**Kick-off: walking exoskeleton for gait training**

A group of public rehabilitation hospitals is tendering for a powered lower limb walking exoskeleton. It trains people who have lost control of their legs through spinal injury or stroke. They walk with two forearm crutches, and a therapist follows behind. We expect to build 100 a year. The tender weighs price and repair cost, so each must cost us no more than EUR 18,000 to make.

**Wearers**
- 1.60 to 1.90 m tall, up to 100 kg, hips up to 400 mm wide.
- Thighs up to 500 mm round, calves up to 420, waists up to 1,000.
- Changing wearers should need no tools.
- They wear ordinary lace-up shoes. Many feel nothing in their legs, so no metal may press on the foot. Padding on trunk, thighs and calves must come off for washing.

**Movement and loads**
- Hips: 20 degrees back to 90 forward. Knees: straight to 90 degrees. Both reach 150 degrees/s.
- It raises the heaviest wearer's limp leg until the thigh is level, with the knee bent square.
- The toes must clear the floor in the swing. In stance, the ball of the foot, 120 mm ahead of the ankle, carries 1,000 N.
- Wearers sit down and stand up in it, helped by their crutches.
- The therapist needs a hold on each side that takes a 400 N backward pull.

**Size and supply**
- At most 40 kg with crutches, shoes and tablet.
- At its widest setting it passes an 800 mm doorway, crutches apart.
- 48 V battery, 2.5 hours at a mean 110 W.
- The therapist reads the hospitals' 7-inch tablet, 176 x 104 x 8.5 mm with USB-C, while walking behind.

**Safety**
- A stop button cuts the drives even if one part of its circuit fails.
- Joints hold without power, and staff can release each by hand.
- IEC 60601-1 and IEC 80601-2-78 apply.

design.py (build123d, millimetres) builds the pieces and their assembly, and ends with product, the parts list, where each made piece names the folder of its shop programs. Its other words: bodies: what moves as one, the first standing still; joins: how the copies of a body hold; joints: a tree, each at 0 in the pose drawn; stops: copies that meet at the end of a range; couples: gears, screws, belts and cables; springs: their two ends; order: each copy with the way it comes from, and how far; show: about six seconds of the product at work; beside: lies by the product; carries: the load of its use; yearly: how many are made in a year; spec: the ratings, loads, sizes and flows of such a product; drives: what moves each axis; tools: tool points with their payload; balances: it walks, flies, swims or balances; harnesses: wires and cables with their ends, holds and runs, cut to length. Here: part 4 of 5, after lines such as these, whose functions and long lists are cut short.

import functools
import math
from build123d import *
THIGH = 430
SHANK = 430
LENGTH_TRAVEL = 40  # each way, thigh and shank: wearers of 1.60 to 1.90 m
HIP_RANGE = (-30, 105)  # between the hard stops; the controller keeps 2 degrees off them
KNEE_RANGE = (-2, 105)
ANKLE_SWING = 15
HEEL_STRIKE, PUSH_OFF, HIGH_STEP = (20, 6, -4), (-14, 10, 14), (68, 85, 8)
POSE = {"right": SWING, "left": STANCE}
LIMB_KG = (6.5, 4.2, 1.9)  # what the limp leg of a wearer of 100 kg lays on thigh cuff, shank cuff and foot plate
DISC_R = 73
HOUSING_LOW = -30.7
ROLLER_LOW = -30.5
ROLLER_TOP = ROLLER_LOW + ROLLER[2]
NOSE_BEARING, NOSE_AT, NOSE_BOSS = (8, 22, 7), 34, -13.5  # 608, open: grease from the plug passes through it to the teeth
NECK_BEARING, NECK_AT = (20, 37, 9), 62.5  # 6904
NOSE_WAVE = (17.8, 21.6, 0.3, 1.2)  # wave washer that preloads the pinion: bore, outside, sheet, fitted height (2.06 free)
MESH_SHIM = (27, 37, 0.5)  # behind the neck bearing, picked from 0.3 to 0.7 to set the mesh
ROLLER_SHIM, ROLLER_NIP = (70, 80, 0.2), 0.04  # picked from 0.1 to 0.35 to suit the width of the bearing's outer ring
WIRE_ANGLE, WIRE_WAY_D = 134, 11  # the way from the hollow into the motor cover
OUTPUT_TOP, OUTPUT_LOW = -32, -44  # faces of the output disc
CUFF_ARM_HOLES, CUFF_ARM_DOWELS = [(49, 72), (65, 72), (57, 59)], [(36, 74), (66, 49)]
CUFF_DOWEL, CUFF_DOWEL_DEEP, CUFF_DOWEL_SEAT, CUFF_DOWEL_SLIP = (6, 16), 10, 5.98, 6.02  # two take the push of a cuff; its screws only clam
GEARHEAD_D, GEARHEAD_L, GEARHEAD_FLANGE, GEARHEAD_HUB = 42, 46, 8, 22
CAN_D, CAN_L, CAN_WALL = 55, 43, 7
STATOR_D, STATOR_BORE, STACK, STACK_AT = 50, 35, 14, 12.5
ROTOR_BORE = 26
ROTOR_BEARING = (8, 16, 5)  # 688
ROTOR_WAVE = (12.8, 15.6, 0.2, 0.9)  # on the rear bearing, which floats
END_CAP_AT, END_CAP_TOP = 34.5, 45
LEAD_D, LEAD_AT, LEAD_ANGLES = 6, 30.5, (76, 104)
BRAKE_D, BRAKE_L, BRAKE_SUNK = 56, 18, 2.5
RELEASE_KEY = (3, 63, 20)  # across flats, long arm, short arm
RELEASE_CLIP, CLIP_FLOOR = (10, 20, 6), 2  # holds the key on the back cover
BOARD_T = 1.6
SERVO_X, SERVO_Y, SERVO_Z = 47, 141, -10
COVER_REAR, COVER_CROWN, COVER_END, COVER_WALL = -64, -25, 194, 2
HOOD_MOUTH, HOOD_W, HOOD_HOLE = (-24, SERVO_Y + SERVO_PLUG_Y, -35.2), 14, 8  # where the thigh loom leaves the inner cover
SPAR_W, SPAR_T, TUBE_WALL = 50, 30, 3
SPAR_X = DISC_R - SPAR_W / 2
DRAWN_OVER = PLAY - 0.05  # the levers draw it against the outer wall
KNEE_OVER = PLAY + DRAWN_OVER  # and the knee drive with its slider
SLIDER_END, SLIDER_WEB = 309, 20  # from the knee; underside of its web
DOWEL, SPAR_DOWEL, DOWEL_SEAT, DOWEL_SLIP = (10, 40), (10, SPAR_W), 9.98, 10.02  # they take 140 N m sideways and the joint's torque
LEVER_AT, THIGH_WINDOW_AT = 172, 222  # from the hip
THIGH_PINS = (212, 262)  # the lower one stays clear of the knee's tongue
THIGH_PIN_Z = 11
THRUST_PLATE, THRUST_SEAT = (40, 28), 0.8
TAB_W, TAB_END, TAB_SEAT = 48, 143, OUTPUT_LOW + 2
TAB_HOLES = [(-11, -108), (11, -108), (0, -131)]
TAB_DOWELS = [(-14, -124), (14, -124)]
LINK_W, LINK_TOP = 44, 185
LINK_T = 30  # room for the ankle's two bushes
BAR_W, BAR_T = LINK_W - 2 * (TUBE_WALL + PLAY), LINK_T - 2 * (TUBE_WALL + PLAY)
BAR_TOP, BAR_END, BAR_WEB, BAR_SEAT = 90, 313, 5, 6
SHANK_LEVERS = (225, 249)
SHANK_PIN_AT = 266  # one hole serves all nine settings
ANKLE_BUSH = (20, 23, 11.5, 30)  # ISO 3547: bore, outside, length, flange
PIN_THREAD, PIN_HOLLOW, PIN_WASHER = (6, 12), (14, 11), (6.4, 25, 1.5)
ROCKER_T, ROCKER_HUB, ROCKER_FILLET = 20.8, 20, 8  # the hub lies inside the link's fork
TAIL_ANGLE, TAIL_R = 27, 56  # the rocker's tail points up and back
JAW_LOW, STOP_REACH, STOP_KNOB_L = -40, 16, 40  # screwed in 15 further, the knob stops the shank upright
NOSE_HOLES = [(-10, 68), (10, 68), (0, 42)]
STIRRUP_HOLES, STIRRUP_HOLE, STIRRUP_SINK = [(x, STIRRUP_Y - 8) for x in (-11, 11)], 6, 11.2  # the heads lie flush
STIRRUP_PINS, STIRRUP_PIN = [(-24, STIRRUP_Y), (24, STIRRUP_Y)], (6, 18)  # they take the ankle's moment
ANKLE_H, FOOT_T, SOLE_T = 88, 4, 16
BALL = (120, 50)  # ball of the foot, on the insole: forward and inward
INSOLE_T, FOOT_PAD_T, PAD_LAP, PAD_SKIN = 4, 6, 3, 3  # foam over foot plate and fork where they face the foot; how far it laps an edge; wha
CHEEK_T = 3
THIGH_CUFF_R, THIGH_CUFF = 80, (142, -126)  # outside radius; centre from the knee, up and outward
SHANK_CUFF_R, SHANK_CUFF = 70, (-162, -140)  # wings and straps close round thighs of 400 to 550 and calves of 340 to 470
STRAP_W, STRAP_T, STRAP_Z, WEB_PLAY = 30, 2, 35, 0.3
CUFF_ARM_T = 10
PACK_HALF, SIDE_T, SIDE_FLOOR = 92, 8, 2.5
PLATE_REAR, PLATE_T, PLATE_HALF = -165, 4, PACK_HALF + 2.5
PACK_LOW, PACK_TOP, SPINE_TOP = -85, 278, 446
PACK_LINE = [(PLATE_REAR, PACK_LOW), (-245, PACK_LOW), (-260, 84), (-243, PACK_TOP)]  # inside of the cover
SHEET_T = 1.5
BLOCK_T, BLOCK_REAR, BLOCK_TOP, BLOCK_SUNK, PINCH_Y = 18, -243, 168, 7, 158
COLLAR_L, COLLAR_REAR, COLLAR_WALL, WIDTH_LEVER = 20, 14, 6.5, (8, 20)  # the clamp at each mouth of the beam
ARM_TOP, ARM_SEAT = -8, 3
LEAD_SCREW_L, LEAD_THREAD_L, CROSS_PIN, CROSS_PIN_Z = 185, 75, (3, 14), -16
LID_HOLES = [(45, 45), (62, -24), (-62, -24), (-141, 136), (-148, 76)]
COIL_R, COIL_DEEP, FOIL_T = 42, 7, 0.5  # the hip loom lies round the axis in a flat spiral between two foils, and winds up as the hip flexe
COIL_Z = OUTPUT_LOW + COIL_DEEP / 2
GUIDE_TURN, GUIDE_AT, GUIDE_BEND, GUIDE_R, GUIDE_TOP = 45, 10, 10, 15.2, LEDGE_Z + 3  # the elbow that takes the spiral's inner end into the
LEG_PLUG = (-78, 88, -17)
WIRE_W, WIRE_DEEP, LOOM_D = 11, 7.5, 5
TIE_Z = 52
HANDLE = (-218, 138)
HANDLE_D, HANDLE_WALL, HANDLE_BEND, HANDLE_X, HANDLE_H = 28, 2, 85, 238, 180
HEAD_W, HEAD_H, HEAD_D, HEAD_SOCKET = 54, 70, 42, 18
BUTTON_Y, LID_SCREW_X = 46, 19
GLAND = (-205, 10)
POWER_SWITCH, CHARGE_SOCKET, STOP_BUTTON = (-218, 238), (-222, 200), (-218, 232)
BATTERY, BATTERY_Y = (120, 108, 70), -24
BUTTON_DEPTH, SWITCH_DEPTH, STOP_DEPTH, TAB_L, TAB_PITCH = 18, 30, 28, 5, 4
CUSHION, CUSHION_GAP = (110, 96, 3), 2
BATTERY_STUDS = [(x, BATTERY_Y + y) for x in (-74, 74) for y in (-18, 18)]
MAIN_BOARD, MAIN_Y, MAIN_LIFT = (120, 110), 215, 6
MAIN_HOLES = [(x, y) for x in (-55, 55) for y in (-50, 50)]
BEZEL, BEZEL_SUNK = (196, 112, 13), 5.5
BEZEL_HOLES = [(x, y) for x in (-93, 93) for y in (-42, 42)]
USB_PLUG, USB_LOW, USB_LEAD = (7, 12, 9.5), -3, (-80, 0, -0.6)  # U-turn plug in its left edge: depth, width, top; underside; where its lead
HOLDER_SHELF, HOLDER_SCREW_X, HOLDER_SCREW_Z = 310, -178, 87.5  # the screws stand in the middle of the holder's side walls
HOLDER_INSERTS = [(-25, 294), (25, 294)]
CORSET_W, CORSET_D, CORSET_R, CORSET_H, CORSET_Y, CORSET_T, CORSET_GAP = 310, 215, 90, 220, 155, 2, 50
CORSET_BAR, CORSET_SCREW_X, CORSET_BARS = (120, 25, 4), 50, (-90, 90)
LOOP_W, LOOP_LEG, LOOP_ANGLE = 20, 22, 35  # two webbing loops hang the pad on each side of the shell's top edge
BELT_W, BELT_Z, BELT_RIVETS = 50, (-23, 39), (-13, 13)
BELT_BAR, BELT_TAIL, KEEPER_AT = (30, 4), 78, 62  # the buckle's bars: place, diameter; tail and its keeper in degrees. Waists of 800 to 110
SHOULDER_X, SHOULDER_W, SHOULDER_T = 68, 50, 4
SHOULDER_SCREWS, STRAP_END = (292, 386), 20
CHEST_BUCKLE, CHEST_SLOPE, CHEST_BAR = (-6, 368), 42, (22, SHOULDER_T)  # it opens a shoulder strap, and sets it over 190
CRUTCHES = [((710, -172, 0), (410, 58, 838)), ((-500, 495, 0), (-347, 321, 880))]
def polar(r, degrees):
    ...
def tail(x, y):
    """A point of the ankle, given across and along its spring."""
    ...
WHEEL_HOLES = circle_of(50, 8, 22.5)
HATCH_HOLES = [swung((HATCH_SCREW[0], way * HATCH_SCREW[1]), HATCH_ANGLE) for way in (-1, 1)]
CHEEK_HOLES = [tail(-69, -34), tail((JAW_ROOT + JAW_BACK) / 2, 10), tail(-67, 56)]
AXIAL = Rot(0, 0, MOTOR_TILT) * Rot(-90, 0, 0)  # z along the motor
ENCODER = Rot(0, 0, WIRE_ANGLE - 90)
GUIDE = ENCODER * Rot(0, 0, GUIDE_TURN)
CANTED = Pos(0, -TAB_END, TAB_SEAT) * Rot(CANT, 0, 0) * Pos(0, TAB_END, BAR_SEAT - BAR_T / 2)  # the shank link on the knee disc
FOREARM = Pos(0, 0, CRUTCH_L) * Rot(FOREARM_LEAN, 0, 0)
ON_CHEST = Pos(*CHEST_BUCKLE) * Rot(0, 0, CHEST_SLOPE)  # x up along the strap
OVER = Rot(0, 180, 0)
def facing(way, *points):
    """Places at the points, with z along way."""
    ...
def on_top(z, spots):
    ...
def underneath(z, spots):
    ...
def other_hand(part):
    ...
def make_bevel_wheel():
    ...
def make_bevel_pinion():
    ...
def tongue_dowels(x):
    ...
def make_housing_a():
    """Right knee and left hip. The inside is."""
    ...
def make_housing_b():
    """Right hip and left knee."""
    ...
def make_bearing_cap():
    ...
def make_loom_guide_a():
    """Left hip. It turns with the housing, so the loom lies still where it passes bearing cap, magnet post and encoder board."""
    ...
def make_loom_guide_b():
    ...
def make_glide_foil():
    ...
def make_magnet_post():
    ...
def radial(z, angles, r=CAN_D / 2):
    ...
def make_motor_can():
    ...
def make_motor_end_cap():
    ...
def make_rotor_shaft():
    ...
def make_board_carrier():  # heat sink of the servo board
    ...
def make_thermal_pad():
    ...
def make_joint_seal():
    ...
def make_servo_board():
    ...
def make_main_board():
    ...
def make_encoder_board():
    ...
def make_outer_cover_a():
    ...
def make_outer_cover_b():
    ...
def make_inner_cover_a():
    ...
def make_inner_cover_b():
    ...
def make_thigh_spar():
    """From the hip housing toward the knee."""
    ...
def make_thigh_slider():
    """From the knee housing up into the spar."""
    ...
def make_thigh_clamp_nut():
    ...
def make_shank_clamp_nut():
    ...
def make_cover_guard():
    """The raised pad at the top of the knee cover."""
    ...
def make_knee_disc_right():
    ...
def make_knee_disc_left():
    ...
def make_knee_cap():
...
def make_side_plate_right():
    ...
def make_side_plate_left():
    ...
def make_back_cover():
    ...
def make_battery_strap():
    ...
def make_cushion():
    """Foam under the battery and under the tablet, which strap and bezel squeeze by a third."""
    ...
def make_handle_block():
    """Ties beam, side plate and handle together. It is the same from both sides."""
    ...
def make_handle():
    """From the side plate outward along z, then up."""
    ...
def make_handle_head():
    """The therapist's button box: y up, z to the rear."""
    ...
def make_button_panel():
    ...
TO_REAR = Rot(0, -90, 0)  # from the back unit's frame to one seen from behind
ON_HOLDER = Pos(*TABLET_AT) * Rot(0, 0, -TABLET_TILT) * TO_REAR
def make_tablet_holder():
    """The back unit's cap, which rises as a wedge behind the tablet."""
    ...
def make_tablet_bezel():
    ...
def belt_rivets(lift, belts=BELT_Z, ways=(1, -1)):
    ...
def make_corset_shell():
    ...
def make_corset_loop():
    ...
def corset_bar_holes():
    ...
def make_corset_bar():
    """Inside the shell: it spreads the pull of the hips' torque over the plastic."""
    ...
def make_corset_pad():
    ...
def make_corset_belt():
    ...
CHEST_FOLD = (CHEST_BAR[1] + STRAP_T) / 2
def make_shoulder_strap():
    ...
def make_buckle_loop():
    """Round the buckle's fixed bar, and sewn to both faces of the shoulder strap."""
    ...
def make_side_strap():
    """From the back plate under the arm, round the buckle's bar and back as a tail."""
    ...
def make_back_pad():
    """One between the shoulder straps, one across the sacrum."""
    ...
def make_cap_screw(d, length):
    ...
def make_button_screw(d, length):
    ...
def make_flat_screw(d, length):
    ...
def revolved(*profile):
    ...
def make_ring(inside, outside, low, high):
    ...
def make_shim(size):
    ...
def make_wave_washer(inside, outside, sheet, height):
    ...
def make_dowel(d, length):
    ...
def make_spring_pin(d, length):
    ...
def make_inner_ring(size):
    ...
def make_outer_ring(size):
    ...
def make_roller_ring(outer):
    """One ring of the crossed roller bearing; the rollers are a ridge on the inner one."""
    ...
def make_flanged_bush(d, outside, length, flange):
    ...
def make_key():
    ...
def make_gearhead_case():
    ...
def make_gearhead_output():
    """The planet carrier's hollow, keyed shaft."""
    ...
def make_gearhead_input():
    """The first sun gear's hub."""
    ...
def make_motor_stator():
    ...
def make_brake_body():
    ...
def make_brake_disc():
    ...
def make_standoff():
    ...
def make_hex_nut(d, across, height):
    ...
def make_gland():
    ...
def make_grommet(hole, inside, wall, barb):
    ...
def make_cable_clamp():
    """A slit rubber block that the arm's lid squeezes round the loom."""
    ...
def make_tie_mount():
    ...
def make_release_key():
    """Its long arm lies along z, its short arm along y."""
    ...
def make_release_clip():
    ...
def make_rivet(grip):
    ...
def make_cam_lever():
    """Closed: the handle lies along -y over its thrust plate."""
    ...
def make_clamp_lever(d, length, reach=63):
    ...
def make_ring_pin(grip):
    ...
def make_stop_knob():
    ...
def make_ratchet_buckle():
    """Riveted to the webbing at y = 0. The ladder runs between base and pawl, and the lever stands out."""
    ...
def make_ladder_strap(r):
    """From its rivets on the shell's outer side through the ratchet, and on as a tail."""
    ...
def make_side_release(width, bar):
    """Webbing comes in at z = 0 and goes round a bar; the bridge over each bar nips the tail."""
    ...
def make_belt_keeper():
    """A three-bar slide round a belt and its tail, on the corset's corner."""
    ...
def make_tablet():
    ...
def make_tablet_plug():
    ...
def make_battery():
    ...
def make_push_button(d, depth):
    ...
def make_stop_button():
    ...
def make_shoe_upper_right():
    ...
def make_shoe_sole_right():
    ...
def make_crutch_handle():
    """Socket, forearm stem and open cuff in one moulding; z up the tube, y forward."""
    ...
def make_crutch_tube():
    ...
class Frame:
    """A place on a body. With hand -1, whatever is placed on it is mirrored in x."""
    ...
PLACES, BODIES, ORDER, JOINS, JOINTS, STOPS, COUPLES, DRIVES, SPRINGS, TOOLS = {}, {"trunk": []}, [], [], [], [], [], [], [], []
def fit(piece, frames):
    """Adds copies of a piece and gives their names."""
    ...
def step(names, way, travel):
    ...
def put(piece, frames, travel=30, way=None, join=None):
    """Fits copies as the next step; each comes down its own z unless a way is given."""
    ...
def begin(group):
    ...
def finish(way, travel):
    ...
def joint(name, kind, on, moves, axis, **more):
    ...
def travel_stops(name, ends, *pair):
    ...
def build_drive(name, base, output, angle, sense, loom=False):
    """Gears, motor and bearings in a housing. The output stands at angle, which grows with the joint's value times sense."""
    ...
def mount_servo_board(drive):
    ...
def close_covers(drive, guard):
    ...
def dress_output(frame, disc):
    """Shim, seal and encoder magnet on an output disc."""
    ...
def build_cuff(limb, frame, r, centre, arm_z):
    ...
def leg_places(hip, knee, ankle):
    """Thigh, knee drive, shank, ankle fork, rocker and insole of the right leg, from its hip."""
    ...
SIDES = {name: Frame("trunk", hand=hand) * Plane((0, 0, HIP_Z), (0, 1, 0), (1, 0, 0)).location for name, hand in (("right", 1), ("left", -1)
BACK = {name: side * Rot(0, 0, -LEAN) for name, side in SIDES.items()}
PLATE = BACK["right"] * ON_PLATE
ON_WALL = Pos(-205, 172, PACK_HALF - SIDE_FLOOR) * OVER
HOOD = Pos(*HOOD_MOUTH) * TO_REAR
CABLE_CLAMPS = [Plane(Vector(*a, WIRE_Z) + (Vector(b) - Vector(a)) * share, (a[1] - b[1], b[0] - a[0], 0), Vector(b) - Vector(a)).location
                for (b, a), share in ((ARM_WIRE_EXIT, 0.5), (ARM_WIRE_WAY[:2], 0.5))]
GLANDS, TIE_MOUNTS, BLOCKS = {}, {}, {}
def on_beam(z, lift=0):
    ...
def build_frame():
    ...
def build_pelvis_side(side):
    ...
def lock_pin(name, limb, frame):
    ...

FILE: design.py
def build_leg(side):
    hip_angle, knee_angle, ankle_angle = POSE[side]
    arm_frame, arm = build_pelvis_side(side)
    names = ("thigh", "lower thigh", "shank", "lower shank", "foot", "foot")
    thigh, knee_base, shank, fork, rocker, insole = ((arm_frame * p).on(f"{side} {n}") for p, n in zip(leg_places(*POSE[side]), names))
    hip_base, outward, inward = (thigh * Rot(0, 0, 180)).mirrored(), thigh.way(z=1), thigh.way(z=-1)
    dress_output(arm_frame, arm)

    begin(f"{side} hip drive")
    hip = build_drive(f"{side} hip", hip_base, arm_frame.body, hip_angle, 1, loom=True)
    spar = hip_base * Pos(SPAR_X, 0, 0)
    tube = put("Thigh spar", spar, 50, spar.way(y=1), (hip["housing"], "glue"))  # epoxy beds the prongs in the tube, so that nothing works loose
    put("Spar dowel", spar * tongue_dowels(-SPAR_DOWEL[1] / 2), 55, join=(hip["housing"], "press"))
    mount_servo_board(hip)
    finish(outward, 40)
    put("Cap screw M5x14, thread lock", arm_frame * underneath(OUTPUT_LOW + 5.5, WHEEL_HOLES))
    put("Glide foil", arm_frame * Pos(0, 0, OUTPUT_LOW + COIL_DEEP) * OVER, 15, join=(arm, "glue"))  # self-adhesive
    clamps = put("Cable clamp", arm_frame * CABLE_CLAMPS, 15, inward)

    begin(f"{side} knee drive")
    knee = build_drive(f"{side} knee", knee_base, shank.body, -knee_angle, -1)
    slider = put("Thigh slider", knee_base * Pos(SPAR_X, 0, 0), join=(knee["housing"], "glue"))  # retaining compound takes up the tenon's play
    put("Dowel", knee_base * tongue_dowels(SPAR_X - DOWEL[1] / 2), 50, join=(knee["housing"], "press"))
    put("Thigh clamp nut", spar * Pos(0, LEVER_AT, SLIDER_WEB + KNEE_OVER), 20, inward)
    mount_servo_board(knee)
    finish(spar.way(y=1), 200)
    lever = put("Cam lever", spar * Pos(0, LEVER_AT, SPAR_T - THRUST_SEAT))
    for which, y in zip(("upper", "lower"), THIGH_PINS):
        lock_pin(f"{side} {which}", "Thigh", spar * Pos(SPAR_W / 2, y, THIGH_PIN_Z) * Rot(0, 90, 0))

    begin(f"{side} knee disc")
    disc = put(f"Knee disc {side}", shank)
    dress_output(shank, disc)
    finish(inward, 30)
    put("Cap screw M5x14, thread lock", shank * underneath(OUTPUT_LOW + 5.5, WHEEL_HOLES))
    put("Knee cap", shank * Pos(0, 0, OUTPUT_LOW) * OVER, join=(disc, "glue"))  # double-sided tape: it peels off to free the screws
    bar = put("Shank bar", shank * CANTED, 20, inward)
    shank_arm_z, thigh_arm_z = OUTPUT_TOP + CUFF_ARM_T / 2, HOUSING_LOW - CUFF_ARM_T / 2
    put("Cuff dowel", shank * on_top(TAB_SEAT, TAB_DOWELS), 15, join=(disc, "press"))
    put("Shank cuff arm", (shank * Pos(0, 0, shank_arm_z)).either_side(), 20, outward)
    put("Bright screw M6x30, thread lock", shank * on_top(OUTPUT_TOP + CUFF_ARM_T, TAB_HOLES), 40)
    put("Shank clamp nut", fork * Pos(0, SHANK - sum(SHANK_LEVERS) / 2, BAR_T / 2 - BAR_WEB + DRAWN_OVER), 20, fork.way(z=-1))
    link = put("Shank link", fork.either_side(), 160, fork.way(y=-1))
    levers = put("Clamp lever", [fork * Pos(0, SHANK - y, LINK_T / 2) * Rot(0, 0, 90) for y in SHANK_LEVERS])
    lock_pin(side, "Shank", fork * Pos(-LINK_W / 2, SHANK - SHANK_PIN_AT, 0) * TO_REAR)

    block = put("Spring block", fork.either_side(), 45, fork.way(x=-1))
    put("Button screw M5x10, thread lock", fork * (on_top(LINK_T / 2, NOSE_HOLES) + underneath(-LINK_T / 2, NOSE_HOLES)))
    begin(f"{side} rocker")
    lever_arm = put("Ankle rocker", rocker.either_side())
    put("Ankle bush", rocker * [Pos(0, 0, ROCKER_T / 2), Pos(0, 0, -ROCKER_T / 2) * OVER], join=(lever_arm, "press"))
    finish(fork.way(*tail(1, -0.4)), 50)
    pivot = put("Ankle pin", fork, 35, fork.way(z=-1), (link, "press"))
    collar = put("Pin collar", fork * Pos(0, 0, LINK_T / 2 - TUBE_WALL), join=(link, "press"))
    JOINS.append([collar, pivot, "press"])
    put("Ankle washer", fork * Pos(0, 0, LINK_T / 2))
    put("Button screw M6x12, thread lock", fork * Pos(0, 0, LINK_T / 2 + PIN_WASHER[2]))
    low, high = spring_ends()
    spring = put("Ankle spring", fork * facing((*tail(0, -1), 0), high)[0])
    SPRINGS.append({"copy": spring, "from": [fork.body, fork.at(*high)], "to": [rocker.body, fork.at(*low)]})
    jaw = fork * facing((*tail(0, -1), 0), (*tail(-TAIL_R, JAW_LOW), 0))[0]
    begin(f"{side} ankle stop")
    knob = put("Ankle stop knob", jaw * Pos(0, 0, STOP_KNOB_L - STOP_REACH))
    put("Lock nut M8", jaw, 25, jaw.way(z=-1))
    finish(jaw.way(z=1), 18)
    for way, places in ((1, on_top), (-1, underneath)):
        put("Spring cheek", (fork * Pos(0, 0, way * (BAR_T + CHEEK_T) / 2)).either_side(), 20, fork.way(z=way))
        put("Bright screw M3x8, thread lock", fork * places(way * (BAR_T / 2 + CHEEK_T), CHEEK_HOLES))
    begin(f"{side} shoe")
    sole = put(f"Shoe sole {side}", insole)
    plate = put(f"Foot plate {side}", insole * Plane.YZ.location, 20, insole.way(z=1))
    filler = put("Insole filler", (insole * Pos(0, 0, FOOT_T / 2)).either_side(), 20, insole.way(z=1))
    liner = put("Insole", (insole * Pos(0, 0, FOOT_T + INSOLE_T / 2)).either_side(), 20, insole.way(z=1), (plate, "glue"))  # hook-and-loop tape: each shoe size has its own
    JOINS.append([filler, liner, "glue"])
    put(f"Shoe upper {side}", insole, way="tied")  # the shoe is bought whole and pulled on over the plate
    finish(rocker.way(z=-1), 20)
    put("Flat screw M5x16, thread lock", rocker * underneath(-ROCKER_T / 2 - FOOT_T, STIRRUP_HOLES), 20)
    pins = put("Stirrup pin", rocker * on_top(STIRRUP_PIN[1] - ROCKER_T / 2 - FOOT_T, STIRRUP_PINS))
    JOINS.extend([pin, seat, "press"] for pin in pins for seat in (lever_arm, plate))
    put("Stirrup pad", (rocker * Pos(0, 0, -ROCKER_T / 2 - FOOT_T - FOOT_PAD_T / 2)).either_side(), 10, rocker.way(z=-1), (plate, "glue"))
    put("Ankle pad", fork * Pos(0, 0, -LINK_T / 2) * OVER, 10, join=(link, "glue"))

    for name, on, moves, axis, angle, limits, drive, output in ((f"{side} hip", arm_frame, thigh, 1, hip_angle, HIP_RANGE, hip, arm),
                                                                (f"{side} knee", knee_base, shank, -1, knee_angle, KNEE_RANGE, knee, disc)):
        ends = [limit - angle for limit in limits]
        joint(name, "hinge", on, moves * Pos(0, 0, ROLLER_TOP), [axis, 0, 0], range=ends)
        travel_stops(name, ends, output, drive["housing"])
    reach, raised = [-LENGTH_TRAVEL, LENGTH_TRAVEL], {f"{side} hip": HIGH_STEP[0] - hip_angle, f"{side} knee": HIGH_STEP[1] - knee_angle}
    joint(f"{side} thigh length", "slide", thigh, knee_base * Pos(SPAR_X, THIGH / 2, SPAR_T / 2), thigh.way(y=-1), range=reach, holds_by=[tube, slider], after=raised)
    travel_stops(f"{side} thigh length", reach, lever, slider)
    joint(f"{side} shank length", "slide", shank, fork * Pos(0, SHANK / 2, 0), fork.way(y=-1), range=reach, holds_by=[link, bar], after=raised)
    STOPS.extend({"joint": f"{side} shank length", "at": at, "between": [stud, bar]} for at, stud in zip(reach, levers))
    swing = [-ANKLE_SWING - ankle_angle, ANKLE_SWING - ankle_angle]
    joint(f"{side} ankle", "hinge", fork, rocker, fork.axis(), range=swing, holds_by="load", after=raised)  # the wearer's foot holds it against the spring
    STOPS.extend({"joint": f"{side} ankle", "at": at, "between": [lever_arm, stop]} for at, stop in zip(swing, (block, knob)))
    return {"arm frame": arm_frame, "hip": hip, "knee": knee, "foot": plate, "instep": insole * Pos(45, 45, 40), "ball": insole * Pos(*BALL), "clamps": clamps, "lever": lever,
            "cuffs": [("Thigh", knee_base, THIGH_CUFF_R, THIGH_CUFF, thigh_arm_z), ("Shank", shank, SHANK_CUFF_R, SHANK_CUFF, shank_arm_z)]}


def build_handle(side):
    root = BACK[side] * Pos(*HANDLE, PACK_HALF)
    top = root * Pos(0, HANDLE_H - HEAD_SOCKET, HANDLE_X - PACK_HALF) * TO_REAR
    up = root.way(y=1)
    mount = put("Tie mount", BACK[side] * ON_WALL, join=(f"Side plate {side}-1", "glue"))
    tube = put("Handle", root, 25, join=(BLOCKS[side], "clamp"))
    for name, y in (("Cap screw M5x40, thread lock", HANDLE[1]), ("Cap screw M5x30, thread lock", PINCH_Y)):
        put(name, BACK[side] * Pos(BLOCK_REAR + BLOCK_SUNK, y, PACK_HALF + BLOCK_T / 2) * TO_REAR, 50)
    put("Handle grip", top * Rot(90, 0, 0), 100, up, (tube, "glue"))
    head = put("Handle head", top, 30, up, (tube, "glue"))
    posts = [(x, BUTTON_Y - 10) for x in (-LID_SCREW_X, LID_SCREW_X)]
    put("Insert", top * on_top(HEAD_D / 2, posts), join=(head, "press"))
    begin(f"{side} button panel")
    put("Button panel", top * Pos(0, 0, HEAD_D / 2))
    face = top * Pos(0, BUTTON_Y, HEAD_D / 2 + SHEET_T)
    button = put("Handle button", face)
    put("Handle button nut", face * Pos(0, 0, -SHEET_T) * OVER)
    finish(top.way(z=1), 30)
    put("Button screw M3x6, thread lock", top * on_top(HEAD_D / 2 + SHEET_T, posts))
    return {"root": root, "face": face, "button": button, "head": head, "mount": mount, "tube": tube, "grip": top.at(y=-38)}


MAIN = PLATE * Pos(0, MAIN_Y, MAIN_LIFT)
PANEL = {"Power switch": BACK["right"] * Pos(*POWER_SWITCH, PACK_HALF), "Charging socket": BACK["right"] * Pos(*CHARGE_SOCKET, PACK_HALF),
         "Emergency stop button": BACK["left"] * Pos(*STOP_BUTTON, PACK_HALF)}


def fit_electrics():
    put("Main board", MAIN, 90)
    put("Button screw M3x6, thread lock", MAIN * on_top(BOARD_T, MAIN_HOLES))
    for name, frame in PANEL.items():
        put(name, frame, 35)
        if name != "Charging socket":
            put(f"{name} nut", frame * Pos(0, 0, -SIDE_FLOOR) * OVER, 40)
    put("Cushion", PLATE * Pos(0, BATTERY_Y, 0), 95, join=("Back plate-1", "glue"))
    put("Battery", PLATE * Pos(0, BATTERY_Y, CUSHION_GAP), 95)
    put("Battery strap", PLATE * Pos(0, BATTERY_Y, 0) * Rot(90, 0, 0), 95, PLATE.way(z=1))
    put("Lock nut M4", PLATE * on_top(SHEET_T, BATTERY_STUDS), 90)


def close_back_unit():
    back = BACK["right"]
    slope = back * ON_HOLDER
    begin("tablet holder")
    holder = put("Tablet holder", back)
    put("Insert", PLATE * underneath(0, HOLDER_INSERTS) + slope * on_top(0, BEZEL_HOLES), 12, join=(holder, "press"))
    finish(back.way(-1, 1, 0), 30)
    put("Cap screw M3x16, thread lock", back * facing((0, 1, 0), *[(HOLDER_SCREW_X, PACK_TOP + 9, way * HOLDER_SCREW_Z) for way in (-1, 1)]), 45)
    put("Bright screw M3x8, thread lock", PLATE * underneath(-PLATE_T, HOLDER_INSERTS))
    put("Cushion", slope, join=(holder, "glue"))
    begin("tablet")
    put("Tablet", slope)
    put("Tablet plug", slope, 15, slope.way(x=-1))
    finish(slope.way(z=1), 30)
    put("Tablet bezel", slope)
    put("Cap screw M3x12, thread lock", slope * on_top(BEZEL[2] - BEZEL_SUNK, BEZEL_HOLES))
    cover = put("Back cover", back, 90, back.way(-1, -0.1, 0))
    put("Button screw M3x6, thread lock", [side * p * Pos(0, 0, SHEET_T) for side in BACK.values() for p in cover_screws()])
    low, high = Vector(PACK_LINE[2]), Vector(PACK_LINE[3])
    rear = back * Plane((low + high) / 2, (0, 0, 1), (low.Y - high.Y, high.X - low.X, 0)).location * Pos(0, 0, SHEET_T)  # x to the right, y up
    clip = put("Release key clip", rear, join=(cover, "glue"))  # self-adhesive
    put("Release key", rear * Plane((0, -46, CLIP_FLOOR + RELEASE_KEY[0] / 2), (0, 0, 1), (0, 1, 0)).location, 15, rear.way(z=1), (clip, "clamp"))


def fit_corset():
    front, forward = PLATE * Pos(0, 0, -PLATE_T) * OVER, PLATE.way(z=-1)
    corset = front * Plane((0, CORSET_Y, 0), (-1, 0, 0), (0, 1, 0)).location
    corner = Pos(CORSET_W / 2 - CORSET_R, CORSET_D - CORSET_R) * Rot(0, 0, -KEEPER_AT)
    shell = put("Corset shell", corset, 20, forward)
    for y in CORSET_BARS:
        bar = front * Pos(0, CORSET_Y + y, CORSET_T)
        put("Corset bar", bar, 60, front.way(y=y))
        put("Flat screw M5x12, nylon patch", bar * corset_bar_holes())
    for z in BELT_Z:
        put("Belt buckle", corset * Pos(0, CORSET_D, z) * Rot(-90, 0, 0))
        halves = corset * Pos(0, 0, z) * [Location(), OVER]
        for place in (half * corner for half in halves):
            put("Belt keeper", place, 20, place.way(y=1))
        put("Corset belt", halves, way="threaded")  # through its keeper, round the buckle's bar and back
    put("Belt rivet", corset * belt_rivets(STRAP_T), 8, join=(shell, "stake"))
    put("Corset pad", corset, 240, join=(shell, "glue"))  # hook-and-loop tape; the foam gives way over bars and rivets
    rim = Pos(CORSET_R, 0, CORSET_H / 2) * Rot(90, 0, 0)
    loops = [Pos(CORSET_W / 2 - CORSET_R, y) * Rot(0, 0, angle) * rim for y, angle in ((CORSET_R + LOOP_W / 2, 0), (CORSET_D - CORSET_R, LOOP_ANGLE))]
    put("Corset loop", [(half * loop).either_side() for half in (corset, corset.mirrored()) for loop in loops], 30, corset.way(z=1), (shell, "glue"))  # hook-and-loop tape
    put("Back pad", [front * Pos(0, 340, 0), front * Pos(0, -5, 0) * Rot(0, 0, 90)], 20, join=("Back plate-1", "glue"))  # hook-and-loop tape
    for side, x in (("left", -SHOULDER_X), ("right", SHOULDER_X)):
        plane = BACK["right"] * Pos(0, 0, x)
        begin(f"{side} shoulder strap")
        strap = put("Shoulder strap", plane)
        put("Chest buckle", plane * ON_CHEST * Pos(0, CHEST_FOLD + STRAP_T / 2) * Rot(90, 0, 0))
        put("Buckle loop", plane * ON_CHEST, way="threaded", join=(strap, "sew"))
        put("Side strap", plane, way="threaded")
        finish(forward, 20)
    for y, thickness, length in zip(SHOULDER_SCREWS, (STRAP_T, SHOULDER_T), (10, 12)):
        spots = [(-SHOULDER_X, y), (SHOULDER_X, y)]
        put("Large washer", front * on_top(thickness, spots), 10)
        put(f"Button screw M5x{length}, thread lock", front * on_top(thickness + 1.2, spots), 16)

def stand_crutch(tip, grip):
    up = (Vector(grip) - Vector(tip)).normalized()
    frame = Frame("trunk", Plane(Vector(tip) + Vector(0, 0, 20 * math.hypot(up.X, up.Y)), Vector(0, 1, 0).cross(up), up).location)
    parts = [fit("Crutch tip", frame), fit("Crutch tube", frame), fit("Crutch lock collar", frame), fit("Crutch ring", frame), fit("Crutch handle", frame),
             fit("Crutch grip", frame * FOREARM * Pos(0, 45, 0) * Rot(-90, 0, 0))]
    step(parts, frame.way(z=1), 20)
    return parts


build_frame()
LEGS = {side: build_leg(side) for side in SIDES}
HANDLES = {side: build_handle(side) for side in SIDES}
fit_electrics()
for leg in LEGS.values():
    lid = leg["arm frame"] * Pos(0, 0, OUTPUT_LOW - SHEET_T / 2)
    begin(f"{leg['hip']['name']} lid")
    sheet = put("Arm lid", lid.either_side())
    put("Glide foil", lid * Pos(0, 0, SHEET_T / 2), join=(sheet, "glue"))
    finish(lid.way(z=-1), 20)
    put("Button screw M3x6, thread lock", lid * underneath(-SHEET_T / 2, LID_HOLES))
    hatch = leg["arm frame"] * Pos(0, 0, ARM_TOP + SHEET_T / 2)
    put("Arm hatch", hatch.either_side(), 20, hatch.way(z=1))
    put("Bright screw M3x8, thread lock", hatch * on_top(SHEET_T / 2, HATCH_HOLES))
    close_covers(leg["hip"], guard=False)
    close_covers(leg["knee"], guard=True)
for leg in LEGS.values():
    under_knee = leg["knee"]["base"] * Pos(0, 0, HOUSING_LOW - CUFF_ARM_T / 2)
    put("Cuff dowel", leg["knee"]["base"] * underneath(HOUSING_LOW + CUFF_DOWEL_DEEP, CUFF_ARM_DOWELS), 15, join=(leg["knee"]["housing"], "press"))
    put("Thigh cuff arm", under_knee.either_side(), 20, under_knee.way(z=-1))
    put("Bright screw M6x20, thread lock", under_knee * underneath(-CUFF_ARM_T / 2, CUFF_ARM_HOLES))
    carriers = [*[build_cuff(*cuff) for cuff in leg["cuffs"]], (leg["foot"], leg["instep"])]
    TOOLS.extend({"on": copy, "at": frame.at(), "payload_kg": kg} for (copy, frame), kg in zip(carriers, LIMB_KG))
close_back_unit()
fit_corset()
CRUTCH_PARTS = [name for crutch in CRUTCHES for name in stand_crutch(*crutch)]


# Battery, 48 V (54.6 V full), blade fuse 20 A: "Battery" to J1 of the main board. It is charged through "Charging", fuse 3 A.
#   The controller reads the socket's voltage, and keeps both relays open while a charger is plugged in.
# Behind the power switch ("Power switch", fuse 1.5 A): converters for the logic (3.3 V) and the tablet ("Tablet", 5 V), and the stop button.
# Drive rail, 48 V: through two relays in series, each with its coil (25 mA) behind one contact of the stop button ("Stop button").
# A transistor behind the first relay conducts only while both contacts are shut and the controller asks. It feeds the brakes (fuse 1.5 A), and
#   charges the rail through a resettable fuse of 0.2 A, a diode and a resistor before the second relay shuts. So either contact alone, or the power
#   switch, cuts rail and brakes. The controller reads both contacts, the point between the relays, the rail and the brakes' feed, and so finds a part that sticks.
# Each leg has a blade fuse of 10 A: "trunk loom" to a plug pair in the hip arm, "hip loom" to the hip's servo board and "thigh loom" on to
#   the knee's, with two wires for each pole. A servo board draws 4.4 A from the rail at most, so peak torque is had below half speed.
#   CAN, as a twisted pair of 20 mm lay from plug to plug, and the brakes' feed run in the same looms.
# Each servo board makes 12 V and 3.3 V. Its bridge feeds the motor ("phases", 4.4 A rated, 10 A for the seconds of a peak), and it reads
#   the Hall sensors ("Hall") and the joint's angle sensor ("encoder"). It lifts the brake ("brake", 0.21 A) and holds it at half that.
#   The brakes shut as either contact of the stop button opens, whatever the motors feed back.
# The therapist's buttons reach the main board by "handle"; the tablet speaks to it by radio.
#   A tilt sensor on the main board must show that the weight has shifted before the controller begins a step.

HARNESSES = []
SPIRAL = {"right": (28, 20, 23.5, 35, 38, 25), "left": (32, 27, 29, 37, 36, 19)}  # radii of the hip loom as drawn, every 60 degrees from the rear


def harness(name, after, ends, way, wires, holds=None, **more):
    """One unbranched harness between the ends a and b."""
    HARNESSES.append({"name": name, "after": after, "ends": dict(zip("ab", ends)), "holds": holds or {}, "runs": way,
                      "wires": [[net, f"a.{a}", f"b.{b}", size, amps] for net, a, b, size, amps in wires], **more})


def socket(board, ref, **more):
    return {"board": board, "ref": ref, **more}


def outlet(copy, by, frame, **more):
    """Wires that leave a unit along the frame's z."""
    return {"on": copy, "by": by, "at": frame.at(), "out": frame.way(z=1), "row": frame.way(x=1), **more}


def hold(kind, copy, frame, **more):
    return {kind: copy, "at": frame.at(), "along": frame.way(z=1), **more}


def bus_wires(rail, drives):
    return [*[(rail, pin, pin, "AWG20 flex red", 2.2 * drives) for pin in (1, 2)], *[("GND", pin, pin, "AWG20 flex black", 2.2 * drives) for pin in (5, 6)],
            ("BRAKE_FEED", 4, 4, "AWG26 flex orange", 0.21 * drives)]


# White and blue, as is usual for CAN: yellow twisted with green would pass for a protective earth
CAN_PAIR = [{"kind": "2x0.14 twisted pair robot cable, 120 ohm, no jacket", "d": 2, "from": "a", "to": "b", "cores": [["CANH", "3", "3", "white", 0.05], ["CANL", "7", "7", "blue", 0.05]]}]


def bus_plugs(drive, **more):
    """The servo board's plugs toward the joint and toward the other drive."""
    return [socket(drive["board"], ref, keyed="either bus plug serves", **more) for ref in ("J2", "J1")[::drive["base"].hand]]


def out_of_hollow(base, drop):
    """From the middle of a housing through its cable way and round to the gearhead."""
    return [base.at(*polar(r, WIRE_ANGLE), drop) for r in (18, 45, 73)] + [base.at(-53, 66, drop - 4), base.at(-42, 86, -17)]


def wire_drive(drive):
    name, base, board, motor = (drive[key] for key in ("name", "base", "board", "motor"))
    phase_hole, hall_hole = motor * radial(LEAD_AT, LEAD_ANGLES, STATOR_D / 2 - 1.6)
    far = base.hand  # the signal plugs lie at the far end on an A housing, at the near end on a B
    harness(f"{name} phases", drive["standoff"], [outlet(drive["stator"], "lead", phase_hole, pitch=1.2), socket(board, "J3", fitted_in_place=True)],
            [["a", 68, base.at(13, 146, 2), base.at(12, 130, -1), base.at(8, 133, -12), "b"]],
            [(net, k, k, f"AWG22 PTFE {colour}", 4.4) for k, (net, colour) in enumerate((("MOTOR_U", "red"), ("PHASE_V", "white"), ("MOTOR_W", "black")), 1)])
    harness(f"{name} Hall", drive["standoff"], [outlet(drive["stator"], "lead", hall_hole, pitch=0.8), socket(board, "J4", fitted_in_place=True)],
            [{"via": ["a", {1: 85, -1: 110}[far], base.at(15, 158, -14), base.at(32, 154, -23), base.at(52, SERVO_Y + 30 * far, -24), "b"], "cover": "twisted"}],
            [(net, k, k, f"AWG28 PTFE {colour}", 0.02) for k, (net, colour) in
             enumerate((("+3V3", "red"), ("HALL_A", "yellow"), ("HALL_B", "green"), ("HALL_C", "blue"), ("GND", "black")), 1)])
    way, beside = out_of_hollow(base, 3.4), WIRE_WAY_D / 2 - 1.1  # the encoder's lead lies at the side of the cable way, clear of the loom
    over_board = [base.at(-22, 116, -23), base.at(14, 124, -24), base.at(45, 135, -22), base.at(58, SERVO_Y + 28 * far, -24)]
    harness(f"{name} encoder", f"@{name} encoder", [socket(drive["encoder"], "J1", out=base.way(z=1), after=drive["encoder"]), socket(board, "J5", after=drive["standoff"])],
            [{"via": ["a", 89, base.at(0, 0, -2), *[(base * ENCODER).at(beside, r) for r in (18, 45)], "seal", 62, *way[3:], "tie", {1: 148, -1: 143}[far], *over_board, "b"], "cover": "twisted"}],
            [("+3V3", 1, 1, "AWG28 PTFE red", 0.02), ("ANGLE", 2, 2, "AWG28 PTFE white", 0.01), ("GND", 3, 3, "AWG28 PTFE black", 0.02)],
            {"seal": hold("on", drive["housing"], base * ENCODER * Pos(beside, DISC_R - 3, 0) * Rot(-90, 0, 0), by="glue"),
             "tie": hold("tie", drive["gearhead"], base * AXIAL * Pos(*polar(GEARHEAD_D / 2 + 1, 140), 103))})
    harness(f"{name} brake", drive["standoff"], [outlet(drive["brake"], "lead", motor * radial(END_CAP_TOP + 8, [75], BRAKE_D / 2)[0], pitch=1.4), socket(board, "J6")],
            [["a", {1: 125, -1: 95}[far], base.at(14, 166, -2), base.at(18, 160, -16), base.at(27, 157, -21), base.at(40, SERVO_Y - 28 * far, -24), "b"]],
            [("BRAKE_FEED", 1, 1, "AWG26 PTFE red", 0.21), ("BRAKE", 2, 2, "AWG26 PTFE blue", 0.21)])


def wire_leg(side, ref):
    leg, back = LEGS[side], BACK[side]
    arm, hip, knee = leg["arm frame"], leg["hip"], leg["knee"]
    way = out_of_hollow(hip["base"], -2)
    wire_drive(hip)
    wire_drive(knee)
    inlet, disc = (hold("by", clamp, arm * place) for clamp, place in zip(leg["clamps"], CABLE_CLAMPS))
    pair = {"on": f"Hip arm {side}-1", "by": "Micro-Fit 2x4", "at": arm.at(*LEG_PLUG), "row": arm.way(y=1)}
    harness(f"{side} trunk loom", leg["clamps"][-1], [socket("Main board-1", ref, after="Main board-1", keyed="by the side it lies on", fitted_in_place=True),
                                                      {**pair, "out": arm.way(x=-1), "mates": f"{side} hip loom.a"}],
            [{"via": ["a", 125, back.at(-216, 158, 38), "beam", 103, back.at(-218, 25, 68), "gland"], "cover": "twisted"},
             {"via": ["gland", 176, SIDES[side].at(-188, 20, 150), arm.at(-150, 15, OUTPUT_LOW - 3), "inlet"], "cover": "braid"},
             {"via": ["inlet", 64, "b"], "cover": "twisted"}],
            bus_wires(f"+48V_{side.upper()}>+48V", 2),
            {"beam": hold("tie", TIE_MOUNTS[side], back * on_beam(TIE_Z, 6.1) * Rot(90, 0, 0)), "gland": hold("by", GLANDS[side], back * Pos(*GLAND, PACK_HALF + 16)), "inlet": inlet},
            cables=CAN_PAIR)
    # It is laid in the open housing at the bench; its plug goes through the arm as the drive is put on
    guide = hip["base"] * GUIDE * Pos(0, GUIDE_AT)
    turns = [arm.at(*polar(r, a), COIL_Z) for a, r in zip(range(180, 541, 60), SPIRAL[side])]
    line = Edge.make_spline([Vector(p) for p in (disc["at"], *turns, guide.at(-GUIDE_BEND / 2, 0, COIL_Z))], [Vector(arm.way(y=-1)), Vector(guide.way(x=1))], scale=False)
    spiral = [[round(v, 2) for v in line @ (k / 40)] for k in range(3, 38)]
    harness(f"{side} hip loom", hip["guide"], [{**pair, "out": arm.way(x=1), "mates": f"{side} trunk loom.b", "after": leg["clamps"][-1]},
                                               bus_plugs(hip, after=hip["standoff"], fitted_in_place=True)[0]],
            [{"via": ["a", 82, "disc", 220, *spiral, "mouth", 35, guide.at(GUIDE_BEND / 2, 0, ROLLER_LOW), "elbow"], "cover": "twisted"},
             {"via": ["elbow", 118, *way[:4], "gearhead",
                      100, *[hip["base"].at(*p) for p in ((-41, 106, -5), (-35, 116, -18), (-20, 110, -24), (-6, 101, -22))], "b"], "cover": "braid"}],
            bus_wires("+48V", 2),
            {"disc": {**disc, "after": leg["clamps"][-1]}, "mouth": hold("by", hip["guide"], guide * Pos(-GUIDE_BEND / 2, 0, COIL_Z) * Rot(0, 90, 0)),
             "elbow": {"at": guide.at(GUIDE_BEND / 2, 0, GUIDE_TOP + 2), "along": guide.way(z=1)},
             "gearhead": hold("tie", hip["gearhead"], hip["base"] * AXIAL * Pos(*polar(GEARHEAD_D / 2 + 3, 175), 93))}, cables=CAN_PAIR)
    # A finished harness: it is plugged in, and the slots of the inner covers go over it
    harness(f"{side} thigh loom", leg["lever"], [bus_plugs(hip)[1], bus_plugs(knee)[1]],
            [{"via": ["a", 46, "hip", 170, hip["base"].at(-95, THIGH / 2, HOOD_MOUTH[2]), "knee", 46, "b"], "cover": "braid"}], bus_wires("+48V", 1),
            {name: hold("by", drive["bushing"], drive["base"] * HOOD * Pos(0, 0, -1), after=drive["bushing"]) for name, drive in (("hip", hip), ("knee", knee))}, cables=CAN_PAIR)


def wire_back_unit():
    back, board = BACK["right"], "Main board-1"
    harness("Battery", "Lock nut M4-4", [outlet("Battery-1", "lead", PLATE * Pos(0, BATTERY_Y + BATTERY[1] / 2, 60) * Rot(-90, 0, 0), pitch=5), socket(board, "J1")],
            [["a", 44, "beam", 120, back.at(-218, 150, 0), "b"]], [("GND", 1, 1, "AWG14 silicone black", 18), ("BATTERY", 2, 2, "AWG14 silicone red", 18)],
            {"beam": hold("tie", TIE_MOUNTS["middle"], back * on_beam(0, 7.4) * Rot(-90, 0, 0))})
    for name, piece, depth, ref, size, amps, *wires in (
            ("Charging", "Charging socket", 13, "J4", "AWG20", 2, ("CHARGE", 1, "red"), ("GND", 2, "black")),
            ("Power switch", "Power switch", SWITCH_DEPTH + TAB_L, "J5", "AWG24", 0.25, ("SWITCH", 1, "orange"), ("LOGIC", 2, "orange")),
            ("Stop button", "Emergency stop button", STOP_DEPTH + TAB_L, "J6", "AWG24", 0.03,
             ("LOGIC", 1, "yellow"), ("CHANNEL_1", 2, "yellow"), ("CHANNEL_2", 3, "violet"), ("LOGIC", 4, "violet"))):
        harness(name, "Emergency stop button nut-1", [outlet(f"{piece}-1", "solder", PANEL[piece] * Pos(0, 0, -depth) * OVER, pitch=TAB_PITCH), socket(board, ref)],
                [["a", 75, "b"]], [(net, k, pin, f"{size} silicone {colour}", amps) for k, (net, pin, colour) in enumerate(wires, 1)])
    lead = back * ON_HOLDER * Pos(*USB_LEAD) * Rot(0, 90, 0) * Rot(0, 0, 90)
    harness("Tablet", "@tablet", [outlet("Tablet-1", "USB-C", lead, drawn="Tablet plug-1"), socket(board, "J9")],
            [{"via": ["a", 150, (back * ON_HOLDER).at(-66, -3, -14), back.at(-205, 280, -55), "b"], "cover": "twisted"}],
            [("+5V", 1, 1, "AWG24 silicone red", 0.9), ("GND", 2, 3, "AWG24 silicone black", 0.9)])
    for side, ref in (("right", "J7"), ("left", "J8")):
        handle, out = HANDLES[side], HANDLE_X - PACK_HALF
        bend = [handle["root"].at(0, HANDLE_BEND - y, out - HANDLE_BEND + z) for z, y in (polar(HANDLE_BEND, a) for a in (0, 30, 60))]
        tabs = handle["face"] * Pos(0, 0, -BUTTON_DEPTH - TAB_L) * OVER
        harness(f"{side} handle", handle["head"], [outlet(handle["button"], "solder", tabs, pitch=TAB_PITCH), socket(board, ref, after=board, keyed="by the side it lies on")],
                [{"via": ["a", 385, tabs.at(0, -14, 11), tabs.at(0, -40, 3), *bend, handle["root"].at(0, 7, 12), "wall", 65, "b"], "cover": "sleeve"}],
                [(f"STEP_{side.upper()}", 1, 1, "AWG26 silicone white", 0.01), ("GND", 2, 2, "AWG26 silicone black", 0.01)],
                {"wall": hold("tie", handle["mount"], BACK[side] * ON_WALL * Pos(0, 0, 4.8) * Rot(-90, 0, 0))})


wire_leg("right", "J2")
wire_leg("left", "J3")
wire_back_unit()


def copies(name, piece):
    return [place * piece for place in PLACES[name]]


if __name__ == "__main__":
    assembly = Compound(children=[
        *copies("Housing A", make_housing_a()),  # Housing A
        *copies("Housing B", make_housing_b()),  # Housing B
        *copies("Bevel wheel", make_bevel_wheel()),  # Bevel wheel
        *copies("Bevel pinion", make_bevel_pinion()),  # Bevel pinion
        *copies("Bearing cap", make_bearing_cap()),  # Bearing cap
        *copies("Magnet post", make_magnet_post()),  # Magnet post
        *copies("Loom guide A", make_loom_guide_a()),  # Loom guide A
        *copies("Loom guide B", make_loom_guide_b()),  # Loom guide B
        *copies("Glide foil", make_glide_foil()),  # Glide foil
        *copies("Motor can", make_motor_can()),  # Motor can
        *copies("Motor end cap", make_motor_end_cap()),  # Motor end cap
        *copies("Rotor shaft", make_rotor_shaft()),  # Rotor shaft
        *copies("Board carrier", make_board_carrier()),  # Board carrier
        *copies("Thermal pad", make_thermal_pad()),  # Thermal pad
        *copies("Joint seal", make_joint_seal()),  # Joint seal
        *copies("Servo board", make_servo_board()),  # Servo board
        *copies("Encoder board", make_encoder_board()),  # Encoder board
        *copies("Main board", make_main_board()),  # Main board
        *copies("Outer motor cover A", make_outer_cover_a()),  # Outer motor cover A
        *copies("Outer motor cover B", make_outer_cover_b()),  # Outer motor cover B
        *copies("Inner motor cover A", make_inner_cover_a()),  # Inner motor cover A
        *copies("Inner motor cover B", make_inner_cover_b()),  # Inner motor cover B
        *copies("Cover guard", make_cover_guard()),  # Cover guard
        *copies("Thigh spar", make_thigh_spar()),  # Thigh spar
        *copies("Thigh slider", make_thigh_slider()),  # Thigh slider
        *copies("Thigh clamp nut", make_thigh_clamp_nut()),  # Thigh clamp nut
        *copies("Shank clamp nut", make_shank_clamp_nut()),  # Shank clamp nut
        *copies("Knee disc right", make_knee_disc_right()),  # Knee disc right
        *copies("Knee disc left", make_knee_disc_left()),  # Knee disc left
        *copies("Knee cap", make_knee_cap()),  # Knee cap
        *copies("Shank bar", make_shank_bar()),  # Shank bar
        *copies("Shank link", make_shank_link()),  # Shank link
        *copies("Ankle rocker", make_ankle_rocker()),  # Ankle rocker
        *copies("Spring block", make_spring_block()),  # Spring block
        *copies("Spring cheek", make_spring_cheek()),  # Spring cheek
        *copies("Ankle pin", make_ankle_pin()),  # Ankle pin
        *copies("Pin collar", make_pin_collar()),  # Pin collar
        *copies("Ankle spring", make_ankle_spring()),  # Ankle spring
        *copies("Foot plate right", make_foot_plate_right()),  # Foot plate right
        *copies("Foot plate left", make_foot_plate_left()),  # Foot plate left
        *copies("Insole filler", make_insole_filler()),  # Insole filler
        *copies("Insole", make_insole()),  # Insole
        *copies("Stirrup pad", make_stirrup_pad()),  # Stirrup pad
        *copies("Ankle pad", make_ankle_pad()),  # Ankle pad
        *copies("Thigh cuff arm", make_thigh_cuff_arm()),  # Thigh cuff arm
        *copies("Shank cuff arm", make_shank_cuff_arm()),  # Shank cuff arm
        *copies("Cuff rail", make_cuff_rail()),  # Cuff rail
        *copies("Thigh cuff shell", make_thigh_cuff_shell()),  # Thigh cuff shell
        *copies("Thigh cuff wing", make_thigh_cuff_wing()),  # Thigh cuff wing
        *copies("Thigh cuff pad", make_thigh_cuff_pad()),  # Thigh cuff pad
        *copies("Thigh strap", make_thigh_strap()),  # Thigh strap
        *copies("Thigh strap pad", make_thigh_strap_pad()),  # Thigh strap pad
        *copies("Shank cuff shell", make_shank_cuff_shell()),  # Shank cuff shell
        *copies("Shank cuff wing", make_shank_cuff_wing()),  # Shank cuff wing
        *copies("Shank cuff pad", make_shank_cuff_pad()),  # Shank cuff pad
        *copies("Shank strap", make_shank_strap()),  # Shank strap
        *copies("Shank strap pad", make_shank_strap_pad()),  # Shank strap pad
        *copies("Hip arm right", make_hip_arm_right()),  # Hip arm right
        *copies("Hip arm left", make_hip_arm_left()),  # Hip arm left
        *copies("Arm lid", make_arm_lid()),  # Arm lid
        *copies("Arm hatch", make_arm_hatch()),  # Arm hatch
        *copies("Pelvic beam", make_pelvic_beam()),  # Pelvic beam
        *copies("Pelvic slide", make_pelvic_slide()),  # Pelvic slide
        *copies("Width collar", make_width_collar()),  # Width collar
        *copies("Width nut", make_width_nut()),  # Width nut
        *copies("Lead screw", make_lead_screw()),  # Lead screw
        *copies("Width spindle", make_width_spindle()),  # Width spindle
        *copies("Pelvic hub", make_pelvic_hub()),  # Pelvic hub
        *copies("Hand wheel", make_hand_wheel()),  # Hand wheel
        *copies("Back plate", make_back_plate()),  # Back plate
        *copies("Cushion", make_cushion()),  # Cushion
        *copies("Side plate right", make_side_plate_right()),  # Side plate right
        *copies("Side plate left", make_side_plate_left()),  # Side plate left
        *copies("Back cover", make_back_cover()),  # Back cover
        *copies("Battery strap", make_battery_strap()),  # Battery strap
        *copies("Handle block", make_handle_block()),  # Handle block
        *copies("Handle", make_handle()),  # Handle
        *copies("Handle head", make_handle_head()),  # Handle head
        *copies("Button panel", make_button_panel()),  # Button panel
        *copies("Tablet holder", make_tablet_holder()),  # Tablet holder
        *copies("Tablet bezel", make_tablet_bezel()),  # Tablet bezel
        *copies("Corset shell", make_corset_shell()),  # Corset shell
        *copies("Corset bar", make_corset_bar()),  # Corset bar
        *copies("Corset pad", make_corset_pad()),  # Corset pad
        *copies("Corset loop", make_corset_loop()),  # Corset loop
        *copies("Corset belt", make_corset_belt()),  # Corset belt
        *copies("Shoulder strap", make_shoulder_strap()),  # Shoulder strap
        *copies("Buckle loop", make_buckle_loop()),  # Buckle loop
        *copies("Side strap", make_side_strap()),  # Side strap
        *copies("Back pad", make_back_pad()),  # Back pad
        *copies("Nose bearing outer ring", make_outer_ring(NOSE_BEARING)),  # Nose bearing outer ring
        *copies("Nose bearing inner ring", make_inner_ring(NOSE_BEARING)),  # Nose bearing inner ring
        *copies("Rotor bearing outer ring", make_outer_ring(ROTOR_BEARING)),  # Rotor bearing outer ring
        *copies("Rotor bearing inner ring", make_inner_ring(ROTOR_BEARING)),  # Rotor bearing inner ring
        *copies("Neck bearing outer ring", make_outer_ring(NECK_BEARING)),  # Neck bearing outer ring
        *copies("Neck bearing inner ring", make_inner_ring(NECK_BEARING)),  # Neck bearing inner ring
        *copies("Joint bearing outer ring", make_roller_ring(True)),  # Joint bearing outer ring
        *copies("Joint bearing inner ring", make_roller_ring(False)),  # Joint bearing inner ring
        *copies("Gearhead case", make_gearhead_case()),  # Gearhead case
        *copies("Gearhead output", make_gearhead_output()),  # Gearhead output
        *copies("Gearhead input", make_gearhead_input()),  # Gearhead input
        *copies("Motor stator", make_motor_stator()),  # Motor stator
        *copies("Motor rotor", make_ring(ROTOR_BORE, STATOR_BORE - 1.2, -2, STACK + 2)),  # Motor rotor
        *copies("Brake", make_brake_body()),  # Brake
        *copies("Brake disc", make_brake_disc()),  # Brake disc
        *copies("Key", make_key()),  # Key
        *copies("Encoder magnet", revolved((0, 0), (3, 0), (3, 3), (0, 3))),  # Encoder magnet
        *copies("Dowel", make_dowel(*DOWEL)),  # Dowel
        *copies("Spar dowel", make_dowel(*SPAR_DOWEL)),  # Spar dowel
        *copies("Cuff dowel", make_dowel(*CUFF_DOWEL)),  # Cuff dowel
        *copies("Nose wave washer", make_wave_washer(*NOSE_WAVE)),  # Nose wave washer
        *copies("Rotor wave washer", make_wave_washer(*ROTOR_WAVE)),  # Rotor wave washer
        *copies("Mesh shim", make_shim(MESH_SHIM)),  # Mesh shim
        *copies("Bearing shim", make_shim(ROLLER_SHIM)),  # Bearing shim
        *copies("Ankle bush", make_flanged_bush(*ANKLE_BUSH)),  # Ankle bush
        *copies("Spindle bush", make_flanged_bush(15, 17, 9, 23)),  # Spindle bush
        *copies("Cross pin", make_spring_pin(*CROSS_PIN)),  # Cross pin
        *copies("Stirrup pin", make_spring_pin(*STIRRUP_PIN)),  # Stirrup pin
        *copies("Cam lever", make_cam_lever()),  # Cam lever
        *copies("Clamp lever", make_clamp_lever(6, 16)),  # Clamp lever
        *copies("Width lever", make_clamp_lever(*WIDTH_LEVER)),  # Width lever
        *copies("Cuff lever", make_clamp_lever(5, 20, 45)),  # Cuff lever
        *copies("Thigh lock pin", make_ring_pin(50)),  # Thigh lock pin
        *copies("Shank lock pin", make_ring_pin(45)),  # Shank lock pin
        *copies("Ankle stop knob", make_stop_knob()),  # Ankle stop knob
        *copies("Lock nut M8", revolved((4, 0), (10, 0), (15, 1.2), (15, 7), (14, 8), (4, 8))),  # Lock nut M8
        *copies("Ratchet buckle", make_ratchet_buckle()),  # Ratchet buckle
        *copies("Thigh ladder strap", make_ladder_strap(THIGH_CUFF_R)),  # Thigh ladder strap
        *copies("Shank ladder strap", make_ladder_strap(SHANK_CUFF_R)),  # Shank ladder strap
        *copies("Belt buckle", make_side_release(BELT_W, BELT_BAR)),  # Belt buckle
        *copies("Belt keeper", make_belt_keeper()),  # Belt keeper
        *copies("Chest buckle", make_side_release(STRAP_W, CHEST_BAR)),  # Chest buckle
        *copies("Handle grip", revolved((HANDLE_D / 2 + 0.05, 0), *[(16.5 + 0.8 * (k % 2), 4.2 * k) for k in range(19)], (HANDLE_D / 2 + 0.05, 4.2 * 18))),  # Handle grip
        *copies("Battery", make_battery()),  # Battery
        *copies("Tablet", make_tablet()),  # Tablet
        *copies("Tablet plug", make_tablet_plug()),  # Tablet plug
        *copies("Handle button", make_push_button(12, BUTTON_DEPTH)),  # Handle button
        *copies("Handle button nut", make_hex_nut(12, 14, 3)),  # Handle button nut
        *copies("Power switch", make_push_button(19, SWITCH_DEPTH)),  # Power switch
        *copies("Power switch nut", make_hex_nut(19, 22, 3)),  # Power switch nut
        *copies("Emergency stop button", make_stop_button()),  # Emergency stop button
        *copies("Emergency stop button nut", make_hex_nut(16, 19, 4)),  # Emergency stop button nut
        *copies("Charging socket", revolved((2.85, 2), (5, 2), (5, 0), (4, 0), (4, -8), (3.25, -8), (3.25, -13), (0, -13), (0, -8), (2.85, -8))),  # Charging socket
        *copies("Cable clamp", make_cable_clamp()),  # Cable clamp
        *copies("Tie mount", make_tie_mount()),  # Tie mount
        *copies("Release key clip", make_release_clip()),  # Release key clip
        *copies("Release key", make_release_key()),  # Release key
        *copies("Grommet", make_grommet(LEAD_D, 4, (CAN_D - STATOR_D) / 2, 0.9)),  # Grommet
        *copies("Loom bushing", make_grommet(HOOD_HOLE, LOOM_D, COVER_WALL, 0.4)),  # Loom bushing
        *copies("Grease plug", make_button_screw(6, 8)),  # Grease plug
        *copies("Inspection plug", make_button_screw(6, 8)),  # Inspection plug
        *copies("Cable gland", make_gland()),  # Cable gland
        *copies("Standoff", make_standoff()),  # Standoff
        *copies("Insert", make_ring(3, 4, -5, 0)),  # Insert
        *copies("Clinch nut", revolved((2.5, -0.9), (3.2, -0.9), (3.2, 0), (4.35, 0), (4.35, 2), (2.5, 2))),  # Clinch nut
        *copies("Clinch stud", revolved((0, 0), (2, 0), (2, 11.5), (1.5, 12), (0, 12))),  # Clinch stud
        *copies("Clinch standoff", make_ring(3, 4.2, 0, PLATE_T + MAIN_LIFT)),  # Clinch standoff
        *copies("Lock nut M4", make_hex_nut(4, 7, 5)),  # Lock nut M4
        *copies("Cuff rivet", make_rivet(5.1)),  # Cuff rivet
        *copies("Belt rivet", make_rivet(4.1)),  # Belt rivet
        *copies("Large washer", make_ring(5.3, 15, 0, 1.2)),  # Large washer
        *copies("Ankle washer", make_ring(*PIN_WASHER[:2], 0, PIN_WASHER[2])),  # Ankle washer
        *copies("Cap screw M2x5, thread lock", make_cap_screw(2, 5)),  # Cap screw M2x5, thread lock
        *copies("Cap screw M2.5x20, thread lock", make_cap_screw(2.5, 20)),  # Cap screw M2.5x20, thread lock
        *copies("Cap screw M3x12, thread lock", make_cap_screw(3, 12)),  # Cap screw M3x12, thread lock
        *copies("Cap screw M3x16, thread lock", make_cap_screw(3, 16)),  # Cap screw M3x16, thread lock
        *copies("Cap screw M3x35, thread lock", make_cap_screw(3, 35)),  # Cap screw M3x35, thread lock
        *copies("Cap screw M4x8, thread lock", make_cap_screw(4, 8)),  # Cap screw M4x8, thread lock
        *copies("Cap screw M4x12, thread lock", make_cap_screw(4, 12)),  # Cap screw M4x12, thread lock
        *copies("Cap screw M4x16, thread lock", make_cap_screw(4, 16)),  # Cap screw M4x16, thread lock
        *copies("Cap screw M4x25, thread lock", make_cap_screw(4, 25)),  # Cap screw M4x25, thread lock
        *copies("Cap screw M5x10, thread lock", make_cap_screw(5, 10)),  # Cap screw M5x10, thread lock
        *copies("Cap screw M5x14, thread lock", make_cap_screw(5, 14)),  # Cap screw M5x14, thread lock
        *copies("Cap screw M5x25, thread lock", make_cap_screw(5, 25)),  # Cap screw M5x25, thread lock
        *copies("Cap screw M5x30, thread lock", make_cap_screw(5, 30)),  # Cap screw M5x30, thread lock
        *copies("Cap screw M5x40, thread lock", make_cap_screw(5, 40)),  # Cap screw M5x40, thread lock
        *copies("Cap screw M6x25, thread lock", make_cap_screw(6, 25)),  # Cap screw M6x25, thread lock
        *copies("Button screw M3x6, thread lock", make_button_screw(3, 6)),  # Button screw M3x6, thread lock
        *copies("Button screw M4x10, thread lock", make_button_screw(4, 10)),  # Button screw M4x10, thread lock
        *copies("Button screw M5x10, thread lock", make_button_screw(5, 10)),  # Button screw M5x10, thread lock
        *copies("Button screw M5x12, thread lock", make_button_screw(5, 12)),  # Button screw M5x12, thread lock
        *copies("Button screw M6x12, thread lock", make_button_screw(6, 12)),  # Button screw M6x12, thread lock
        *copies("Bright screw M3x8, thread lock", make_button_screw(3, 8)),  # Bright screw M3x8, thread lock
        *copies("Bright screw M5x20, thread lock", make_button_screw(5, 20)),  # Bright screw M5x20, thread lock
        *copies("Bright screw M6x20, thread lock", make_button_screw(6, 20)),  # Bright screw M6x20, thread lock
        *copies("Bright screw M6x30, thread lock", make_button_screw(6, 30)),  # Bright screw M6x30, thread lock
        *copies("Flat screw M3x8, thread lock", make_flat_screw(3, 8)),  # Flat screw M3x8, thread lock
        *copies("Flat screw M3x12, thread lock", make_flat_screw(3, 12)),  # Flat screw M3x12, thread lock
        *copies("Flat screw M4x12, thread lock", make_flat_screw(4, 12)),  # Flat screw M4x12, thread lock
        *copies("Flat screw M5x12, nylon patch", make_flat_screw(5, 12)),  # Flat screw M5x12, nylon patch
        *copies("Flat screw M5x16, thread lock", make_flat_screw(5, 16)),  # Flat screw M5x16, thread lock
        *copies("Shoe sole right", make_shoe_sole_right()),  # Shoe sole right
        *copies("Shoe upper right", make_shoe_upper_right()),  # Shoe upper right
        *copies("Shoe sole left", other_hand(make_shoe_sole_right())),  # Shoe sole left
        *copies("Shoe upper left", other_hand(make_shoe_upper_right())),  # Shoe upper left
        *copies("Crutch tip", revolved((0, 0), (20, 0), (20, 10), (14, 52), (9.5, 52), (9.5, 25), (0, 25))),  # Crutch tip
        *copies("Crutch tube", make_crutch_tube()),  # Crutch tube
        *copies("Crutch lock collar", revolved((9.5, 275), (13, 275), (15, 279), (15, 303), (13, 307), (11, 307), (11, 290), (9.5, 290))),  # Crutch lock collar
        *copies("Crutch ring", revolved((11, 564), (15, 565), (15, 577), (11, 578))),  # Crutch ring
        *copies("Crutch handle", make_crutch_handle()),  # Crutch handle
        *copies("Crutch grip", revolved((0, 0), (16, 0), (17.5, 45), (15, 85), (18, 92), (16, 98), (0, 98))),  # Crutch grip
    ])


def made(folder, material, finish, **more):
    return {"folder": folder, "material": material, "finish": finish, **more}


def unit(name, material, finish, grams, **more):
    return {"bought": name, "material": material, "finish": finish, "grams": grams, **more}


def screw(name, finish="blackened steel"):
    return {"bought": name, "finish": finish}


def thread(male, d, pitch, start, end, spot=(0, 0)):
    return {"male": male, "d": d, "pitch": pitch, "from": [*spot, start], "to": [*spot, end]}


def stride(right, left, seconds):
    """One phase of the gait, as flexion of hip, knee and ankle on each side."""
    return {"move": {f"{side} {name}": angle - drawn for side, angles in (("right", right), ("left", left))
                     for name, angle, drawn in zip(("hip", "knee", "ankle"), angles, POSE[side])}, "seconds": seconds}


AL7075, AL6061, AL5052 = "aluminium 7075-T6", "aluminium 6061-T6", "aluminium 5052-H32"
